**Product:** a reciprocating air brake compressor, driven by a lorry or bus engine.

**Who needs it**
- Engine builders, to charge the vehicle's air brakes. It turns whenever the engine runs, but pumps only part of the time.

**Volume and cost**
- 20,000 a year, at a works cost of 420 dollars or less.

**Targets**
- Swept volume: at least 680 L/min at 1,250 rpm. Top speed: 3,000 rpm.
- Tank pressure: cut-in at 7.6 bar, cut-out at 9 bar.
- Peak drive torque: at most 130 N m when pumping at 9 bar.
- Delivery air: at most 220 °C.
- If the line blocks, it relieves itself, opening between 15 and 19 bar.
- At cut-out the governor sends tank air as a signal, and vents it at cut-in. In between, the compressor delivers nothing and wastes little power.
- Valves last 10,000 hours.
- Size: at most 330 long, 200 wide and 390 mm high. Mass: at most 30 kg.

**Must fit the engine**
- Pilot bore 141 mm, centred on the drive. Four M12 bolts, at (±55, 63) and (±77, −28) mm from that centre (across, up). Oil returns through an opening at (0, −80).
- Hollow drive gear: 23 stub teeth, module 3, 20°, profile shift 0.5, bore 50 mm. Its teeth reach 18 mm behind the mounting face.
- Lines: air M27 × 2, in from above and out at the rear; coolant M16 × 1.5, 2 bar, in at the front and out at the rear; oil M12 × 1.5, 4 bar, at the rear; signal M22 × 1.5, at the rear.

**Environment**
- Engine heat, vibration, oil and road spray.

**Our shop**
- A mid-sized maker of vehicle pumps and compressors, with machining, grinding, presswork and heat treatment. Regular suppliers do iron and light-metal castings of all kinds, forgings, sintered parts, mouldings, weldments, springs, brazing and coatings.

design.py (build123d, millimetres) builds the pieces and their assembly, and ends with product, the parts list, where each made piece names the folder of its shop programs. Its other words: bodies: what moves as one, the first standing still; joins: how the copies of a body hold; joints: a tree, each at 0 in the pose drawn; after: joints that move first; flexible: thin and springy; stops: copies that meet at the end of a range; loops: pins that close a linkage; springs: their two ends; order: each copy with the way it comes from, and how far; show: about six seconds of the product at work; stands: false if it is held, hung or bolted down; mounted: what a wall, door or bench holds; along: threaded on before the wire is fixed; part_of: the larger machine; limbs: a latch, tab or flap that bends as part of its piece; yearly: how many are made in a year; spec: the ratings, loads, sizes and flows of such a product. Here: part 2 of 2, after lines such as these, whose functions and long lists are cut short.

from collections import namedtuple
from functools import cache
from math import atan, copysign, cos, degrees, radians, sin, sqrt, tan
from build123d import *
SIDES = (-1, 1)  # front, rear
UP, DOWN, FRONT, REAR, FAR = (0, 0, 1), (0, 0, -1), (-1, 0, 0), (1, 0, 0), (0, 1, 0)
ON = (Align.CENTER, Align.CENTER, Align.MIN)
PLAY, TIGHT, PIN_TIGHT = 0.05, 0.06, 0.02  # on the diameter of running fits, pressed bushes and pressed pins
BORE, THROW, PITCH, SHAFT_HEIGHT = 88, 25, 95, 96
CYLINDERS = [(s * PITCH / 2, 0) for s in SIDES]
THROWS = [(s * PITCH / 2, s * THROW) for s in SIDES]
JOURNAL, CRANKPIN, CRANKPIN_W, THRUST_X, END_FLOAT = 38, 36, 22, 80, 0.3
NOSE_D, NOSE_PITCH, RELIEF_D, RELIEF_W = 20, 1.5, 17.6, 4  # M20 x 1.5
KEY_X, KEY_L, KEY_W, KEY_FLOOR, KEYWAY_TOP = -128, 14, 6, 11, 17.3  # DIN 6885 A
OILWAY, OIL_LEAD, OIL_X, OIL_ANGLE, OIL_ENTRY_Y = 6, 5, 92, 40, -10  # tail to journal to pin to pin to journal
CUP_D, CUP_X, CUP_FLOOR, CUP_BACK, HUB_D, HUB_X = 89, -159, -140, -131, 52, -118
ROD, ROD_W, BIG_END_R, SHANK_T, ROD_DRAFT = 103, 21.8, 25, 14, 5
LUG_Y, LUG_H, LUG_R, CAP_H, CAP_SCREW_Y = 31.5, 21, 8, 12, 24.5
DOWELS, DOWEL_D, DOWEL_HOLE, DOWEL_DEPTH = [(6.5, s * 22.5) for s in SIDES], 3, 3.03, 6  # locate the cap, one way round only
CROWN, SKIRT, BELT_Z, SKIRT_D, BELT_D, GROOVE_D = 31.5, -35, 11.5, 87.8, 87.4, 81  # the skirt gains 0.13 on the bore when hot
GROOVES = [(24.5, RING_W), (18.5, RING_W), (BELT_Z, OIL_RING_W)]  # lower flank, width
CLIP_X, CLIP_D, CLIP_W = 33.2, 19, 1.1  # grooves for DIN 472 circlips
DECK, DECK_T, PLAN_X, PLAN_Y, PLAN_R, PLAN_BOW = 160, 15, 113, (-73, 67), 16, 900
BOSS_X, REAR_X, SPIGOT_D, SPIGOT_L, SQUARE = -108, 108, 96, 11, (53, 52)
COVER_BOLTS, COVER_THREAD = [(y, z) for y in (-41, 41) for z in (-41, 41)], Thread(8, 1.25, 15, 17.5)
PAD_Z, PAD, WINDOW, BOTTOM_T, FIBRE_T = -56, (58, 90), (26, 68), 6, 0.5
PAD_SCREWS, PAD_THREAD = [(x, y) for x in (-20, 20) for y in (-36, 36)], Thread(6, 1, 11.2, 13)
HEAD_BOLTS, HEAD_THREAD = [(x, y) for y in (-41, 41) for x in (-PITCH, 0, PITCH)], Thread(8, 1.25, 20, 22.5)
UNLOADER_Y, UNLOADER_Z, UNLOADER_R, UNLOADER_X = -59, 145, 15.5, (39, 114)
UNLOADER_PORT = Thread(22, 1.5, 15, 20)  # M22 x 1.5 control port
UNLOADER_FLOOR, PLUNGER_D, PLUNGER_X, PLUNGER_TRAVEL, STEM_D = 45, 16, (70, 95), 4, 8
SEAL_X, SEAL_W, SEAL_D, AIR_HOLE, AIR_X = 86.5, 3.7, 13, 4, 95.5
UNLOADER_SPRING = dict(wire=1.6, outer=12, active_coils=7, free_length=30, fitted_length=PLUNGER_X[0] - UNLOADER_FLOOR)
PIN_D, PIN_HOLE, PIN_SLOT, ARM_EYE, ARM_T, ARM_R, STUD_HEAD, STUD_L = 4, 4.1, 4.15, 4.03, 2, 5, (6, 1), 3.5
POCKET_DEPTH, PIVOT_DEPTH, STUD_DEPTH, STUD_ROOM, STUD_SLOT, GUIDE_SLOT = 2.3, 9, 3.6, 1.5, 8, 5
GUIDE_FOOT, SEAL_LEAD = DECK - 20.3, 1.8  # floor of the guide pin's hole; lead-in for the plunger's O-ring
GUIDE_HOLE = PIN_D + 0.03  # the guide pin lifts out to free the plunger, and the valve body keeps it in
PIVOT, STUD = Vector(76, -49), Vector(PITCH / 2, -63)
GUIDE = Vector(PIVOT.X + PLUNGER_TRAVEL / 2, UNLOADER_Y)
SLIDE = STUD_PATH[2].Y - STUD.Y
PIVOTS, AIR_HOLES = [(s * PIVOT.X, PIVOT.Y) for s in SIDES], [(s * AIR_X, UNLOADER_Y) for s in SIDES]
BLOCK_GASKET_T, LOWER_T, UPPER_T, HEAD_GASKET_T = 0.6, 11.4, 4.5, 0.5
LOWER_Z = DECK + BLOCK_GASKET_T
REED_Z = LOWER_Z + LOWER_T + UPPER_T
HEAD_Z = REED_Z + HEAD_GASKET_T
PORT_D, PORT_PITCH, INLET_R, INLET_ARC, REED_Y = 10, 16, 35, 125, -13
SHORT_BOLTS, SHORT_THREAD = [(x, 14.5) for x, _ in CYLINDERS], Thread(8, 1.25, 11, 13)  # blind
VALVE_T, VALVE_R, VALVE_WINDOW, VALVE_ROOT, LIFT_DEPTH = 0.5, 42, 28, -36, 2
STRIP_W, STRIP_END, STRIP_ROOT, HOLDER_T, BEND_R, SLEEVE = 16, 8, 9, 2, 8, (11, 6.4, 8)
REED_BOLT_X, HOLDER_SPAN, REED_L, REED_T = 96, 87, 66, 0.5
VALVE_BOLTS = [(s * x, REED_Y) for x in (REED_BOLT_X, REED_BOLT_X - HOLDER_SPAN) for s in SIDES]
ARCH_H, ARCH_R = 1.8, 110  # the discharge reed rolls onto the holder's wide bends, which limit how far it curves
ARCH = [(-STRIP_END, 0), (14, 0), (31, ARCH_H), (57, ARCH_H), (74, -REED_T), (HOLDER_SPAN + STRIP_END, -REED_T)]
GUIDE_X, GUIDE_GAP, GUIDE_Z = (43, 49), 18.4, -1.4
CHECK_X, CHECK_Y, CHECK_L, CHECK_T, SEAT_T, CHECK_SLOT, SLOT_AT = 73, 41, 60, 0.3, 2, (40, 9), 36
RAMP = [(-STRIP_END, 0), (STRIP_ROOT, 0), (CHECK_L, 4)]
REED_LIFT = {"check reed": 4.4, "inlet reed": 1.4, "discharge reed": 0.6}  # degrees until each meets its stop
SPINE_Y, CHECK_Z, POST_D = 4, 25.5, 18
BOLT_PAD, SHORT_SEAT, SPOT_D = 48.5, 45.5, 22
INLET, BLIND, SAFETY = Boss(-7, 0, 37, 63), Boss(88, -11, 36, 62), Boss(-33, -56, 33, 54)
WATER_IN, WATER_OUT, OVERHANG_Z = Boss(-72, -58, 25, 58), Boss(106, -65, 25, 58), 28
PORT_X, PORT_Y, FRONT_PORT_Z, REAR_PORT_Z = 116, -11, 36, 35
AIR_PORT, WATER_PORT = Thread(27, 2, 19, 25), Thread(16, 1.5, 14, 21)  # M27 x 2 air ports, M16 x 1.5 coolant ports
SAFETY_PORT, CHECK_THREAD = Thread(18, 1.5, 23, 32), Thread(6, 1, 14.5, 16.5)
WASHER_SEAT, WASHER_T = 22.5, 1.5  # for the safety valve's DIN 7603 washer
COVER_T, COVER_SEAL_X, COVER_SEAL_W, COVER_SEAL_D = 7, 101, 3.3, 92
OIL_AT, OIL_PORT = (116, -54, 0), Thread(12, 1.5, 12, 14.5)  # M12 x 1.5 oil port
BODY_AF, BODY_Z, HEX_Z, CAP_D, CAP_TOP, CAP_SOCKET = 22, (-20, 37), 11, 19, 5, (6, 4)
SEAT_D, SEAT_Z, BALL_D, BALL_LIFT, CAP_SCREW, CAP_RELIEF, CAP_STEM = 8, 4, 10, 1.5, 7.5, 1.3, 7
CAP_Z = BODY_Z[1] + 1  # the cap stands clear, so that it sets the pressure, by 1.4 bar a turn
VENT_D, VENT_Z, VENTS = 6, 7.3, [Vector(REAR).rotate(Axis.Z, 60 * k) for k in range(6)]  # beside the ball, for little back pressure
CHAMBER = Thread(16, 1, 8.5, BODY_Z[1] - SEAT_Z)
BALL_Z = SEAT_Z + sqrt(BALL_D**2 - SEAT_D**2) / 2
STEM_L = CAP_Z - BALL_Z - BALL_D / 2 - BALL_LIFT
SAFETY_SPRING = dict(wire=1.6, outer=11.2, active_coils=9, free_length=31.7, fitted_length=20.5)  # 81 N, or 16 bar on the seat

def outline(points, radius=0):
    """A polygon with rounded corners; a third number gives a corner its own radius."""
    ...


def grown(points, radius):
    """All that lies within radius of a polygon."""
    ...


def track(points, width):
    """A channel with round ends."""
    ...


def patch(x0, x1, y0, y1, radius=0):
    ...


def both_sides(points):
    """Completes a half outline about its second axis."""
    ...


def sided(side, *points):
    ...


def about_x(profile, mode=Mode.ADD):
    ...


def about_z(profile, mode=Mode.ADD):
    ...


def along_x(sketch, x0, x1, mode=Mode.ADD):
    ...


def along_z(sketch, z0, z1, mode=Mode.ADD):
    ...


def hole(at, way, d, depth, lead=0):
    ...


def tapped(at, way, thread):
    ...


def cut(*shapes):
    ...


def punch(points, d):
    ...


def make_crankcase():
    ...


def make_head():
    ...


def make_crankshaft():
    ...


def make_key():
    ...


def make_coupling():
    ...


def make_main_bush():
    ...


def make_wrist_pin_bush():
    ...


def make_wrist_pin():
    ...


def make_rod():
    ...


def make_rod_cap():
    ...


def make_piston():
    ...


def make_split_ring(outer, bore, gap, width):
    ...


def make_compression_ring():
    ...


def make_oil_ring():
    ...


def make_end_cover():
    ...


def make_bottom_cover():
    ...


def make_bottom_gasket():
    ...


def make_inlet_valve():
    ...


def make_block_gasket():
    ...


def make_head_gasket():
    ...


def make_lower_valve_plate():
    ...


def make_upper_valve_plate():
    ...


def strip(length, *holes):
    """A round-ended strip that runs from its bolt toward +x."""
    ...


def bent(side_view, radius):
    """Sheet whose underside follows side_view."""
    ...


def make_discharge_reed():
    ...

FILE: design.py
def make_discharge_holder():
    with BuildPart() as holder:
        bent(ARCH, ARCH_R)
        along_z(strip(HOLDER_SPAN + STRIP_END, HOLDER_SPAN), -5, 10, Mode.INTERSECT)
        crown, y = ARCH_H, GUIDE_GAP / 2  # two lugs guide the reed's sides
        lugs = [(y + HOLDER_T, crown + HOLDER_T, 1 + HOLDER_T), (y + HOLDER_T, GUIDE_Z), (y, GUIDE_Z), (y, crown, 1)]
        along_x(outline(both_sides(lugs)), *GUIDE_X)
    return holder.part

def make_check_seat():
    with BuildPart() as seat:
        with BuildSketch():
            add(strip(CHECK_L))
            with Locations((SLOT_AT, 0)):
                SlotOverall(*CHECK_SLOT, mode=Mode.SUBTRACT)
        extrude(amount=SEAT_T)
    return seat.part


def make_check_reed():
    with BuildPart() as reed:
        extrude(strip(CHECK_L), CHECK_T)
    return reed.part


def make_check_holder():
    with BuildPart() as holder:
        bent(RAMP, BEND_R + HOLDER_T)
        along_z(strip(CHECK_L - 0.5), -5, 10, Mode.INTERSECT)
    return holder.part


def make_pivot_arm():
    slot = (GUIDE - PIVOT).normalized() * 0.3
    with BuildPart() as arm:
        with BuildSketch():
            add(grown([(0, 0), GUIDE - PIVOT, STUD - PIVOT], ARM_R))
            add(track([GUIDE - PIVOT - slot, GUIDE - PIVOT + slot / 3], PIN_SLOT), mode=Mode.SUBTRACT)
            punch([(0, 0)], ARM_EYE)
            punch([STUD - PIVOT], PIN_D)
        extrude(amount=ARM_T / 2, both=True)
    return arm.part


def make_arm_stud():
    with BuildPart() as stud:
        r, (head, high) = (PIN_D + PIN_TIGHT) / 2, STUD_HEAD
        about_z([(0, -high), (head / 2, -high, 0.3), (head / 2, 0), (r, 0), (r, STUD_L, 0.3), (0, STUD_L)])
    return stud.part


PLUNGER_R, STEM_X = (PLUNGER_D - PLAY) / 2, UNLOADER_FLOOR + PLUNGER_TRAVEL
PLUNGER = [(x - GUIDE.X, r) for x, r in ((STEM_X, STEM_D / 2 - 0.5), (STEM_X + 0.5, STEM_D / 2), (PLUNGER_X[0], STEM_D / 2),
                                         (PLUNGER_X[0], PLUNGER_R - 0.5), (PLUNGER_X[0] + 1, PLUNGER_R), (PLUNGER_X[1], PLUNGER_R))]


def make_plunger():
    with BuildPart() as plunger:
        about_x([(PLUNGER[0][0], 0), *PLUNGER, (PLUNGER[-1][0], 0)])
        revolve(patch(SEAL_X - GUIDE.X, SEAL_X - GUIDE.X + SEAL_W, SEAL_D / 2, PLUNGER_D), Axis.X, mode=Mode.SUBTRACT)
        cut(hole((0, 0, GUIDE_FOOT - UNLOADER_Z), UP, GUIDE_HOLE, PLUNGER_D))
    return plunger.part


def make_safety_body():
    (low, top), r = BODY_Z, SAFETY_PORT.d / 2
    with BuildPart() as body:
        with BuildSketch(Plane.XY.offset(low)):
            RegularPolygon(BODY_AF / 2, 6, major_radius=False)
        extrude(amount=top - low)
        about_z([(0, low), (r - 1, low), (r, low + 1), (r, -2), (r - 1.1, -2), (r - 1.1, 0), (BODY_AF / 2 - 0.2, 0), (BODY_AF / 2 - 0.2, HEX_Z),
                 (BODY_AF / 2 + 2, HEX_Z + 1), (BODY_AF / 2 + 2, top - 1), (BODY_AF / 2 - 0.2, top), (0, top)], Mode.INTERSECT)
        Hole(SEAT_D / 2)
        cut(tapped((0, 0, top), DOWN, CHAMBER))
        for way in VENTS:
            cut(hole((0, 0, VENT_Z), way, VENT_D, BODY_AF))
    return body.part


def hex_socket(z, across, depth):
    with BuildSketch(Plane.XY.offset(z)) as socket:
        RegularPolygon(across / 2, 6, major_radius=False)
    extrude(socket.sketch, -depth, mode=Mode.SUBTRACT)


def make_safety_cap():
    r = CHAMBER.d / 2
    with BuildPart() as cap:
        about_z([(0, -STEM_L), (CAP_STEM / 2, -STEM_L), (CAP_STEM / 2, -CAP_SCREW), (r - 0.7, -CAP_SCREW), (r, 0.7 - CAP_SCREW), (r, -CAP_RELIEF),
                 (r - 0.7, -CAP_RELIEF), (r - 0.7, 0), (CAP_D / 2, 0), (CAP_D / 2, CAP_TOP - 1), (CAP_D / 2 - 1, CAP_TOP), (0, CAP_TOP)])
        hex_socket(CAP_TOP, *CAP_SOCKET)
        cut(hole((0, 0, CAP_TOP), DOWN, CAP_SOCKET[0] + 0.1, CAP_SOCKET[1] + 1))
    return cap.part


def make_tube(outer, bore, length):
    """Sleeves, washers and plain rings."""
    with BuildPart() as tube:
        Cylinder(outer / 2, length, align=ON)
        Hole(bore / 2)
    return tube.part


def make_sleeve():
    return make_tube(*SLEEVE)

def make_spring(wire, outer, fitted_length, **_):
    return make_tube(outer, outer - 2 * wire, fitted_length)

def make_hex_bolt(d, length, across, high, flange=0):
    with BuildPart() as bolt:
        with BuildSketch():
            RegularPolygon(across / 2, 6, major_radius=False)
        extrude(amount=high)
        about_z([(across / 2 - 0.2, high), (across, high), (across, high - across / 4)], Mode.SUBTRACT)
        if flange:
            about_z([(0, 0), (flange / 2, 0), (flange / 2, high / 6), (across / 2 - 0.2, high / 3), (0, high / 3)])
        if length:
            about_z([(0, 0), (d / 2, 0), (d / 2, 0.6 - length), (d / 2 - 0.6, -length), (0, -length)])
    return bolt.part


def make_flange_nut():
    with BuildPart() as nut:
        add(make_hex_bolt(NOSE_D, 0, 30, 20, 42.8))
        about_z([(0, 20), (14, 20), (12.5, 22), (0, 22)])  # the crimped crown
        Hole(NOSE_D / 2)
    return nut.part


def make_socket_screw(profile, across, depth):
    with BuildPart() as screw:
        about_z([(0, profile[0][1]), *profile, (0, profile[-1][1])])
        hex_socket(profile[-1][1], across, depth)
    return screw.part


def make_dowel(d, length):
    with BuildPart() as dowel:
        Cylinder(d / 2, length, align=ON)
        chamfer(dowel.edges().filter_by(GeomType.CIRCLE), 0.4)
    return dowel.part


def make_o_ring(bore, cord):
    with BuildPart() as ring:
        Torus((bore + cord) / 2, cord / 2)
    return ring.part


def make_ball():
    with BuildPart() as ball:
        Sphere(BALL_D / 2)
    return ball.part


def point(x=0, y=0, z=0):
    return [x, y, z + SHAFT_HEIGHT]


def at(x=0, y=0, z=0, turn=(0, 0, 0)):
    return Location(point(x, y, z), turn)


def in_unloader(side, x):
    """On an unloader's axis, with z pointing outward."""
    return at(side * x, UNLOADER_Y, UNLOADER_Z, (0, side * 90, 0))


def on_reed_bolt(side, z):
    return at(side * REED_BOLT_X, REED_Y, REED_Z + z, (0, 0, 90 + side * 90))


def on_check_bolt(side, z):
    return at(side * CHECK_X, CHECK_Y, HEAD_Z + CHECK_Z - z, (180, 0, 90 + side * 90))


ARM_Z, SAFETY_Z, CHECK_STACK = DECK - POCKET_DEPTH / 2, HEAD_Z + SAFETY.top, SEAT_T + CHECK_T + HOLDER_T
ON_HOLDERS = [at(x, y, REED_Z + HOLDER_T + REED_T * (abs(x) == REED_BOLT_X)) for x, y in VALVE_BOLTS]
ON_CHECKS = [on_check_bolt(s, CHECK_STACK) for s in SIDES]

if __name__ == "__main__":
    main_bush, rod, rod_cap, eye_bush, piston = make_main_bush(), make_rod(), make_rod_cap(), make_wrist_pin_bush(), make_piston()
    wrist_pin, circlip, ring, oil_ring = make_wrist_pin(), make_split_ring(CLIP_D, 15, 4, 1), make_compression_ring(), make_oil_ring()
    cap_screw = make_socket_screw([(2.4, -25), (3, -24.4), (3, 0), (5, 0), (5, 5.4), (4.5, 6)], 5, 3.3)
    bottom_screw = make_socket_screw([(2.4, -16), (3, -15.4), (3, -3.72), (6.72, 0)], 4, 2.6)
    cover_bolt, valve_bolt, check_bolt = make_hex_bolt(8, 20, 13, 5.3), make_hex_bolt(6, 20, 10, 4), make_hex_bolt(6, 25, 10, 4)
    long_bolt, short_bolt = make_hex_bolt(8, 85, 13, 8.1, 18), make_hex_bolt(8, 55, 13, 8.1, 18)
    assembly = Compound(children=[
        at() * make_crankcase(),  # Crankcase-1
        at() * make_crankshaft(),  # Crankshaft-1
        *[at(s * THRUST_X, turn=(0, 0, 90 - s * 90)) * main_bush for s in SIDES],  # Main bush
        at() * make_end_cover(),  # End cover-1
        at(COVER_SEAL_X + COVER_SEAL_W / 2, turn=(0, 90, 0)) * make_o_ring(COVER_SEAL_D, 2.5),  # Cover O-ring-1
        *[at(REAR_X + COVER_T, y, z, (0, 90, 0)) * cover_bolt for y, z in COVER_BOLTS],  # Cover bolt
        at(KEY_X, KEY_FLOOR) * make_key(),  # Key-1
        at() * make_coupling(),  # Drive coupling-1
        at(CUP_FLOOR, turn=(0, -90, 30)) * make_flange_nut(),  # Crankshaft nut-1
        *[at(x, 0, z) * rod for x, z in THROWS],  # Connecting rod
        *[at(x + u, v, z + DOWEL_DEPTH, (180, 0, 0)) * make_dowel(DOWEL_D, 10) for x, z in THROWS for u, v in DOWELS],  # Cap dowel
        *[at(x, 0, z, (180, 0, 0)) * rod_cap for x, z in THROWS],  # Rod cap
        *[at(x, s * CAP_SCREW_Y, z - CAP_H, (180, 0, 0)) * cap_screw for x, z in THROWS for s in SIDES],  # Rod screw
        *[at(x, 0, z + ROD) * eye_bush for x, z in THROWS],  # Wrist pin bush
        *[at(x, 0, z + ROD) * piston for x, z in THROWS],  # Piston
        *[at(x, 0, z + ROD, (0, 90, 0)) * wrist_pin for x, z in THROWS],  # Wrist pin
        *[at(x + s * (CLIP_X + 0.05), 0, z + ROD, (0, s * 90, 0)) * circlip for x, z in THROWS for s in SIDES],  # Circlip
        *[at(x, 0, z + ROD + GROOVES[k][0], (0, 0, 45 + 180 * k)) * ring for x, z in THROWS for k in (0, 1)],  # Compression ring
        *[at(x, 0, z + ROD + BELT_Z, (0, 0, 135)) * oil_ring for x, z in THROWS],  # Oil ring
        *[at(x, 0, PAD_Z - FIBRE_T) * make_bottom_gasket() for x, _ in CYLINDERS],  # Bottom gasket
        *[at(x, 0, PAD_Z - FIBRE_T, (180, 0, 0)) * make_bottom_cover() for x, _ in CYLINDERS],  # Bottom cover
        *[at(x + u, v, PAD_Z - FIBRE_T - BOTTOM_T, (180, 0, 0)) * bottom_screw for x, _ in CYLINDERS for u, v in PAD_SCREWS],  # Bottom screw
        *[in_unloader(s, UNLOADER_FLOOR) * make_spring(**UNLOADER_SPRING) for s in SIDES],  # Unloader spring
        *[at(s * GUIDE.X, UNLOADER_Y, UNLOADER_Z, (0, 0, 90 - s * 90)) * make_plunger() for s in SIDES],  # Unloader plunger
        *[in_unloader(s, SEAL_X) * make_split_ring(PLUNGER_D - PLAY, SEAL_D, 0.3, 1.2) for s in SIDES],  # Backup ring
        *[in_unloader(s, SEAL_X + 2.4) * make_o_ring(SEAL_D, 1.8) for s in SIDES],  # Plunger O-ring
        in_unloader(-1, UNLOADER_X[1]) * make_tube(27, 22.2, WASHER_T),  # Sealing washer-1
        in_unloader(-1, UNLOADER_X[1] + WASHER_T) * make_socket_screw([(10, -14), (11, -13), (11, 0), (13.5, 0), (13.5, 4, 1)], 10, 8),  # Unloader plug-1
        *[at(s * GUIDE.X, GUIDE.Y, GUIDE_FOOT) * make_dowel(PIN_D, 20) for s in SIDES],  # Guide pin
        *[at(x, y, DECK - 8) * make_dowel(PIN_D, 14) for x, y in PIVOTS],  # Pivot pin
        *[at(s * PIVOT.X, PIVOT.Y, ARM_Z, (0, 90 - s * 90, 0)) * make_pivot_arm() for s in SIDES],  # Pivot arm
        *[at(s * STUD.X, STUD.Y, ARM_Z - ARM_T / 2) * make_arm_stud() for s in SIDES],  # Arm stud
        *[at(x, 0, LOWER_Z - VALVE_T - 0.04) * make_inlet_valve() for x, _ in CYLINDERS],  # Inlet valve
        at(z=DECK) * make_block_gasket(),  # Block gasket-1
        at(z=LOWER_Z) * make_lower_valve_plate(),  # Lower valve plate-1
        at(z=LOWER_Z + LOWER_T) * make_upper_valve_plate(),  # Upper valve plate-1
        *[on_reed_bolt(s, 0) * make_discharge_reed() for s in SIDES],  # Discharge reed
        *[on_reed_bolt(s, REED_T) * make_discharge_holder() for s in SIDES],  # Discharge holder
        *[on_check_bolt(s, 0) * make_check_seat() for s in SIDES],  # Check seat
        *[on_check_bolt(s, SEAT_T) * make_check_reed() for s in SIDES],  # Check reed
        *[on_check_bolt(s, SEAT_T + CHECK_T) * make_check_holder() for s in SIDES],  # Check holder
        *[place * make_sleeve() for place in ON_HOLDERS + ON_CHECKS],  # Spacer sleeve
        *[place * Pos(0, 0, SLEEVE[2]) * valve_bolt for place in ON_HOLDERS],  # Valve bolt
        *[place * Pos(0, 0, SLEEVE[2]) * check_bolt for place in ON_CHECKS],  # Check bolt
        at(z=REED_Z) * make_head_gasket(),  # Head gasket-1
        at(z=HEAD_Z) * make_head(),  # Cylinder head-1
        *[at(x, y, HEAD_Z + BOLT_PAD) * make_tube(16, 8.4, 1.6) for x, y in HEAD_BOLTS],  # Head washer
        *[at(x, y, HEAD_Z + BOLT_PAD + 1.6) * long_bolt for x, y in HEAD_BOLTS],  # Long head bolt
        *[at(x, y, HEAD_Z + SHORT_SEAT) * short_bolt for x, y in SHORT_BOLTS],  # Short head bolt
        at(WATER_IN.x, WATER_IN.y, HEAD_Z + WATER_IN.top) * make_socket_screw([(7, -10), (8, -9), (8, 0)], 8, 5),  # Coolant plug-1
        at(SAFETY.x, SAFETY.y, SAFETY_Z - WASHER_T) * make_tube(22, 18.2, WASHER_T),  # Safety valve washer-1
        at(SAFETY.x, SAFETY.y, SAFETY_Z) * make_safety_body(),  # Safety valve body-1
        at(SAFETY.x, SAFETY.y, SAFETY_Z + BALL_Z) * make_ball(),  # Safety valve ball-1
        at(SAFETY.x, SAFETY.y, SAFETY_Z + CAP_Z - CAP_SCREW, (180, 0, 0)) * make_spring(**SAFETY_SPRING),  # Safety valve spring-1
        at(SAFETY.x, SAFETY.y, SAFETY_Z + CAP_Z) * make_safety_cap(),  # Safety valve cap-1
    ])


def made(name, material, finish, **more):
    return {name: dict(folder=name.lower().replace(" ", "_"), material=material, finish=finish, **more)}


def thread(d, pitch, start, end, male=True, on=(0, 0)):
    return [{"male": male, "d": d, "pitch": pitch, "from": [*on, start], "to": [*on, end]}]


def copies(name, *numbers):
    return [f"{name}-{n}" for n in numbers]


def put(names, way, travel):
    return {"put": [names] if isinstance(names, str) else names, "from": way, "travel": travel}


def group(name, first, *steps):
    return {"group": name, "steps": [{"put": [first]}, *steps]}


def stroke(angle, filling=0):
    reeds = {f"{reed} {n}": lift * (filling == (3 - n if reed == "discharge reed" else n)) for reed, lift in REED_LIFT.items() for n in (1, 2)}
    return {"move": {"crank": angle, **reeds}, "seconds": 0.6, "steady": True}


product = {
    "name": "Two-cylinder air brake compressor",
    "yearly": 20000,
    "part_of": "lorry engine", "stands": False, "mounted": ["Crankcase-1"],  # flange bolts, flange gasket and line fittings belong to the engine
    "pieces": {
        **made("Crankcase", "cast iron", "black paint"),
        **made("Crankshaft", "alloy steel 42CrMo4", "steel"),
        **made("Main bush", "phosphor bronze", "bronze"),
        **made("End cover", "aluminium A380", "aluminium"),
        **made("Drive coupling", "case-hardening steel 16MnCr5", "steel"),
        **made("Connecting rod", "aluminium 6061-T6", "aluminium"),
        **made("Rod cap", "aluminium 6061-T6", "aluminium"),  # bored by itself, not bolted to its rod
        **made("Wrist pin bush", "phosphor bronze", "bronze"),
        **made("Piston", "aluminium A356", "aluminium"),
        **made("Wrist pin", "case-hardening steel 16MnCr5", "steel"),
        **made("Compression ring", "spring steel", "blackened steel"),
        **made("Oil ring", "spring steel", "blackened steel"),
        **made("Bottom gasket", "card", "grey card"),  # oil-proof gasket paper
        **made("Bottom cover", "mild steel S235", "#d6a862 zinc steel"),
        **made("Unloader spring", "spring steel", "steel"),
        **made("Unloader plunger", "stainless steel 303", "stainless steel"),
        **made("Pivot arm", "steel C45", "steel"),
        **made("Arm stud", "bolt steel 23MnB4", "steel"),
        **made("Inlet valve", "stainless spring steel 301", "stainless steel", flexible=True),
        **made("Block gasket", "stainless steel 304", "dark grey paint", flexible=True),  # the paint is a fluoro-rubber sealing coat
        **made("Lower valve plate", "mild steel S235", "blackened steel"),  # both valve faces are lapped again after brazing
        **made("Upper valve plate", "mild steel S235", "brass"),
        **made("Discharge reed", "stainless spring steel 301", "stainless steel", flexible=True),
        **made("Discharge holder", "steel DC01", "zinc steel"),
        **made("Check seat", "steel DC01", "zinc steel"),
        **made("Check reed", "stainless spring steel 301", "stainless steel", flexible=True),
        **made("Check holder", "steel DC01", "zinc steel"),
        **made("Spacer sleeve", "cold-heading steel C10C", "zinc steel"),
        **made("Head gasket", "stainless steel 304", "dark grey paint", flexible=True),  # coated like the block gasket
        **made("Cylinder head", "aluminium A356", "aluminium",
               threads=thread(*SAFETY_PORT[:2], SAFETY.top - WASHER_T, SAFETY.top - SAFETY_PORT.depth, False, SAFETY[:2])),
        **made("Safety valve body", "brass C360", "brass",
               threads=thread(*SAFETY_PORT[:2], -2, BODY_Z[0]) + thread(*CHAMBER[:2], BODY_Z[1], BODY_Z[1] - CHAMBER.depth, False)),
        **made("Safety valve cap", "brass C360", "brass", threads=thread(*CHAMBER[:2], -CAP_RELIEF, -CAP_SCREW)),
        **made("Safety valve spring", "stainless steel 304", "stainless steel"),
        "Safety valve ball": {"bought": "BALL 10", "material": "stainless steel 420"},
        "Cover O-ring": {"bought": "ORING 92x2.5", "material": "rubber FKM"},
        "Plunger O-ring": {"bought": "ORING 13x1.8", "material": "rubber FKM"},
        "Backup ring": {"bought": "split backup ring 13 x 16 x 1.2", "material": "PTFE", "finish": "white plastic", "flexible": True},
        "Circlip": {"bought": "circlip DIN 472 18 x 1", "material": "spring steel", "finish": "blackened steel", "flexible": True},
        "Key": {"bought": "parallel key DIN 6885 A 6 x 6 x 14", "material": "steel C45", "finish": "steel"},
        "Crankshaft nut": {"bought": "all-metal flange lock nut DIN 6927 M20 x 1.5", "material": "steel", "finish": "blackened steel",
                           "threads": thread(NOSE_D, NOSE_PITCH, 0, 22, False)},
        "Cover bolt": {"bought": "ISO4017 M8x20 with locking patch"},
        "Valve bolt": {"bought": "ISO4017 M6x20 class 10.9 with heat-proof locking patch"},
        "Check bolt": {"bought": "ISO4017 M6x25 class 10.9 with heat-proof locking patch"},
        "Rod screw": {"bought": "ISO4762 M6x25 with locking patch"},
        "Bottom screw": {"bought": "ISO10642 M6x16 with locking patch"},
        "Cap dowel": {"bought": "ISO2338 3x10"},
        "Guide pin": {"bought": "ISO2338 4x20"},
        "Pivot pin": {"bought": "ISO2338 4x14"},
        "Head washer": {"bought": "ISO7089 M8"},
        "Long head bolt": {"bought": "hexagon flange bolt DIN 6921 M8 x 85, class 10.9", "material": "steel", "finish": "#4a86c0 paint",
                           "threads": thread(8, 1.25, -63, -85)},  # length to order; the head bolts stay tight by their stretch
        "Short head bolt": {"bought": "hexagon flange bolt DIN 6921 M8 x 55, class 10.9", "material": "steel", "finish": "#4a86c0 paint", "threads": thread(8, 1.25, -33, -55)},
        "Sealing washer": {"bought": "sealing washer DIN 7603 A 22 x 27", "material": "aluminium", "finish": "aluminium"},
        "Safety valve washer": {"bought": "sealing washer DIN 7603 A 18 x 22", "material": "aluminium", "finish": "aluminium"},
        "Unloader plug": {"bought": "screw plug DIN 908 M22 x 1.5", "material": "steel", "finish": "zinc steel", "threads": thread(*UNLOADER_PORT[:2], 0, -14)},
        "Coolant plug": {"bought": "taper plug DIN 906 M16 x 1.5 with sealing coat", "material": "stainless steel", "finish": "stainless steel",
                         "threads": thread(*WATER_PORT[:2], 0, -10)},
    },
    "bodies": {"frame": ["Crankcase-1"], "crank": ["Crankshaft-1", "Key-1", "Drive coupling-1", "Crankshaft nut-1"], "ball": ["Safety valve ball-1"]},
    "joins": [["Main bush-1", "Crankcase-1", "press"], ["Main bush-2", "End cover-1", "press"],
              ["Safety valve cap-1", "Safety valve body-1", "glue"],
              ["Upper valve plate-1", "Lower valve plate-1", "solder"]],  # furnace brazed, not soft soldered
    "joints": [{"name": "crank", "type": "hinge", "on": "frame", "moves": "crank", "at": point(), "axis": REAR},
               {"name": "relief", "type": "slide", "on": "frame", "moves": "ball", "at": point(SAFETY.x, SAFETY.y, SAFETY_Z + BALL_Z), "axis": UP, "range": [0, BALL_LIFT]}],
    "stops": [{"joint": "relief", "at": 0, "between": ["Safety valve ball-1", "Safety valve body-1"]},
              {"joint": "relief", "at": BALL_LIFT, "between": ["Safety valve ball-1", "Safety valve cap-1"]}],
    "springs": [{"copy": "Safety valve spring-1", "from": ["frame", point(SAFETY.x, SAFETY.y, SAFETY_Z + CAP_Z - CAP_SCREW)],
                 "to": ["ball", point(SAFETY.x, SAFETY.y, SAFETY_Z + CAP_Z - CAP_SCREW - SAFETY_SPRING["fitted_length"])]}],
    "loops": [], "limbs": [],
    "order": [{"put": ["Crankcase-1"]}, put("Main bush-1", REAR, 230), put("Crankshaft-1", REAR, 290),
              group("end cover", "End cover-1", put("Main bush-2", FRONT, 30), put("Cover O-ring-1", FRONT, 30)), put("@end cover", REAR, 50),
              put(copies("Cover bolt", 1, 2, 3, 4), REAR, 35)],
    "show": [stroke(90, 2), stroke(180), stroke(270, 1), stroke(360),
             {"move": {"crank": 1080}, "seconds": 1.5, "steady": True},
             {"move": {"crank": 1440, "unloader 1": PLUNGER_TRAVEL, "unloader 2": PLUNGER_TRAVEL}, "seconds": 0.75, "steady": True},
             {"move": {"crank": 1800}, "seconds": 0.75, "steady": True},
             {"move": {"crank": 2160, "unloader 1": 0, "unloader 2": 0}, "seconds": 0.75, "steady": True}],
    "spec": {
        "size": [295, 180, 370], "grams": 25000,
        "mates": [["Cylinder head-1", "M27x2"], ["Cylinder head-1", "M16x1.5"], ["Crankcase-1", "M22x1.5"], ["End cover-1", "M12x1.5"]],
        "work": [{"drive": "crank", "by": "motor", "out": "piston 1", "travel": 2 * THROW, "newtons": 5500},
                 {"drive": "unloader 1", "by": "fluid", "out": "valve 1", "travel": SLIDE, "rated": 180}],
        "loads": [{"joint": "crank", "newton_metres": 165}, {"in": "Cylinder head-1", "bar": 18.9}],  # peak torque and pressure with the line blocked
        "flows": [
            {"of": "air", "bar": 9, "in": point(INLET.x, INLET.y, HEAD_Z + INLET.top - 3), "out": point(PORT_X - 3, PORT_Y, HEAD_Z + REAR_PORT_Z),
             "open": {f"{reed} 1": lift for reed, lift in REED_LIFT.items()}, "shut": {f"{reed} 1": 0 for reed in REED_LIFT}},
            {"of": "coolant", "bar": 2, "in": point(3 - PORT_X, PORT_Y, HEAD_Z + FRONT_PORT_Z), "out": point(WATER_OUT.x, WATER_OUT.y, HEAD_Z + WATER_OUT.top - 3)},
            {"of": "oil", "bar": 4, "in": point(OIL_AT[0], OIL_AT[1] + 3), "out": point(-OIL_X, 3 - JOURNAL / 2)},
            {"of": "air", "bar": 9, "in": point(UNLOADER_X[1] - 3, UNLOADER_Y, UNLOADER_Z), "out": point(-AIR_X - 2, UNLOADER_Y, UNLOADER_Z)},
            {"of": "air", "bar": 18.9, "in": point(PORT_X - 3, PORT_Y, HEAD_Z + REAR_PORT_Z), "out": point(SAFETY.x + 9, SAFETY.y, SAFETY_Z + VENT_Z),
             "open": {"relief": BALL_LIFT}, "shut": {"relief": 0}}]},
}

for n, s, (x, z) in zip((1, 2), SIDES, THROWS):  # each cylinder's running gear and unloader
    pair, outward = (2 * n - 1, 2 * n), (s, 0, 0)
    rings = [f"Oil ring-{n}", *copies("Compression ring", *pair[::-1])]
    product["joins"] += [[ring, f"Piston-{n}", "snap"] for ring in rings]  # sprung over the crown, they lie free in their grooves
    product["bodies"] |= {  # the wrist pin floats between its circlips, and may turn in the piston too
        f"rod {n}": [f"Connecting rod-{n}", f"Rod cap-{n}", f"Wrist pin bush-{n}", *copies("Cap dowel", *pair), *copies("Rod screw", *pair)],
        f"piston {n}": [f"Piston-{n}", f"Wrist pin-{n}", f"Oil ring-{n}", *copies("Circlip", *pair), *copies("Compression ring", *pair)],
        f"plunger {n}": [f"Unloader plunger-{n}", f"Plunger O-ring-{n}", f"Backup ring-{n}", f"Guide pin-{n}"],
        f"arm {n}": [f"Pivot arm-{n}", f"Arm stud-{n}"],
        f"valve {n}": [f"Inlet valve-{n}"]}
    product["joins"] += [[f"{a}-{n}", b, "press"] for a, b in (("Wrist pin bush", f"Connecting rod-{n}"), ("Pivot pin", "Crankcase-1"),
                                                             ("Arm stud", f"Pivot arm-{n}"))]
    product["joins"] += [[dowel, f"Connecting rod-{n}", "press"] for dowel in copies("Cap dowel", *pair)]
    product["joints"] += [
        {"name": f"big end {n}", "type": "hinge", "on": "crank", "moves": f"rod {n}", "at": point(x, 0, z), "axis": REAR},
        {"name": f"piston {n}", "type": "slide", "on": "frame", "moves": f"piston {n}", "at": point(x, 0, z + ROD), "axis": UP},
        {"name": f"unloader {n}", "type": "slide", "on": "frame", "moves": f"plunger {n}", "at": point(s * GUIDE.X, UNLOADER_Y, UNLOADER_Z),
         "axis": (-s, 0, 0), "range": [0, PLUNGER_TRAVEL]},
        {"name": f"arm {n}", "type": "hinge", "on": "frame", "moves": f"arm {n}", "at": point(s * PIVOT.X, PIVOT.Y, ARM_Z), "axis": UP},
        {"name": f"valve {n}", "type": "slide", "on": "frame", "moves": f"valve {n}", "at": point(x, 0, LOWER_Z - VALVE_T / 2), "axis": FAR}]
    product["loops"] += [
        {"between": [f"rod {n}", f"piston {n}"], "at": point(x, 0, z + ROD), "axis": REAR},
        {"between": [f"arm {n}", f"plunger {n}"], "type": "slot", "at": point(s * GUIDE.X, GUIDE.Y, ARM_Z), "axis": UP, "along": [*sided(s, GUIDE - PIVOT)[0], 0]},
        {"between": [f"valve {n}", f"arm {n}"], "type": "slot", "at": point(x, STUD.Y, LOWER_Z - VALVE_T / 2), "axis": UP, "along": REAR}]
    product["stops"] += [{"joint": f"unloader {n}", "at": 0, "between": [f"Guide pin-{n}", "Crankcase-1"]},
                         {"joint": f"unloader {n}", "at": PLUNGER_TRAVEL, "between": [f"Unloader plunger-{n}", "Crankcase-1"]}]
    strip_box, valve_box = [[STRIP_ROOT, -10, -1], [70, 10, 1]], [[-45, VALVE_ROOT, -1], [45, 50, 1]]
    for reed, piece, stop, box, place, axis in (
            ("check reed", "Check reed", f"Check holder-{n}", strip_box, point(s * (CHECK_X - STRIP_ROOT), CHECK_Y, HEAD_Z + CHECK_Z - SEAT_T - CHECK_T), (0, -s, 0)),
            ("inlet reed", "Inlet valve", "Crankcase-1", valve_box, point(x, VALVE_ROOT, LOWER_Z - VALVE_T), FRONT),
            ("discharge reed", "Discharge reed", f"Discharge holder-{n}", strip_box, point(s * (REED_BOLT_X - STRIP_ROOT), REED_Y, REED_Z + REED_T), (0, s, 0))):
        product["limbs"] += [{"name": f"{reed} {n}", "of": f"{piece}-{n}", "box": box, "at": place, "axis": axis, "range": [0, REED_LIFT[reed]],
                              "after": {"crank": 90} if reed == "inlet reed" else {}}]  # an inlet valve opens once its piston has left the top
        product["stops"] += [{"joint": f"{reed} {n}", "at": REED_LIFT[reed], "between": [f"{reed} {n}", stop]}]
    product["springs"] += [{"copy": f"Unloader spring-{n}", "from": ["frame", point(s * UNLOADER_FLOOR, UNLOADER_Y, UNLOADER_Z)],
                            "to": [f"plunger {n}", point(s * PLUNGER_X[0], UNLOADER_Y, UNLOADER_Z)]}]
    product["order"] += [
        group(f"rod {n}", f"Connecting rod-{n}", put(f"Wrist pin bush-{n}", FRONT, 30), put(copies("Cap dowel", *pair), DOWN, 15)),
        group(f"piston {n}", f"Piston-{n}", *[put(ring, UP, 25) for ring in rings],
              put(f"Circlip-{pair[0]}", FRONT, 15), put(f"@rod {n}", DOWN, 60), put(f"Wrist pin-{n}", REAR, 85), put(f"Circlip-{pair[1]}", REAR, 15)),
        put(f"@piston {n}", UP, 200), put(f"Rod cap-{n}", DOWN, 130), put(copies("Rod screw", *pair), DOWN, 140),  # each throw is turned down for its cap
        put(f"Unloader spring-{n}", outward, 80),
        group(f"plunger {n}", f"Unloader plunger-{n}", put(f"Backup ring-{n}", outward, 15), put(f"Plunger O-ring-{n}", outward, 15)),
        put(f"@plunger {n}", outward, 80), put([f"Guide pin-{n}", f"Pivot pin-{n}"], UP, 30),
        group(f"arm {n}", f"Pivot arm-{n}", put(f"Arm stud-{n}", DOWN, 10)), put(f"@arm {n}", UP, 20)]

product["order"] += [
    put(copies("Bottom gasket", 1, 2), DOWN, 50), put(copies("Bottom cover", 1, 2), DOWN, 50), put(copies("Bottom screw", *range(1, 9)), DOWN, 60),
    put("Block gasket-1", UP, 20), put(copies("Inlet valve", 1, 2), UP, 20),
    group("valve body", "Lower valve plate-1", put("Upper valve plate-1", UP, 20), put(copies("Discharge reed", 1, 2), UP, 20),
          put(copies("Discharge holder", 1, 2), UP, 20), put(copies("Spacer sleeve", 1, 2, 3, 4), UP, 20), put(copies("Valve bolt", 1, 2, 3, 4), UP, 30)),
    put("@valve body", UP, 20), put("Head gasket-1", UP, 30),
    group("head", "Cylinder head-1", *[put(copies(name, 1, 2), DOWN, 40) for name in ("Check seat", "Check reed", "Check holder")],
          put(copies("Spacer sleeve", 5, 6), DOWN, 40), put(copies("Check bolt", 1, 2), DOWN, 50)),
    put("@head", UP, 30), put(copies("Head washer", *range(1, 7)), UP, 30),
    put(copies("Short head bolt", 1, 2), UP, 90), put(copies("Long head bolt", *range(1, 7)), UP, 110),
    put("Coolant plug-1", UP, 30), put("Sealing washer-1", FRONT, 60), put("Unloader plug-1", FRONT, 70),
    group("safety valve", "Safety valve body-1", *[put(f"Safety valve {name}-1", UP, 40) for name in ("ball", "spring", "cap")]),
    put("Safety valve washer-1", UP, 30), put("@safety valve", UP, 45),
    {"put": ["Key-1"], "path": [[0, 6, 0], [-60, 0, 0]]}, put("Drive coupling-1", FRONT, 60), put("Crankshaft nut-1", FRONT, 40)]
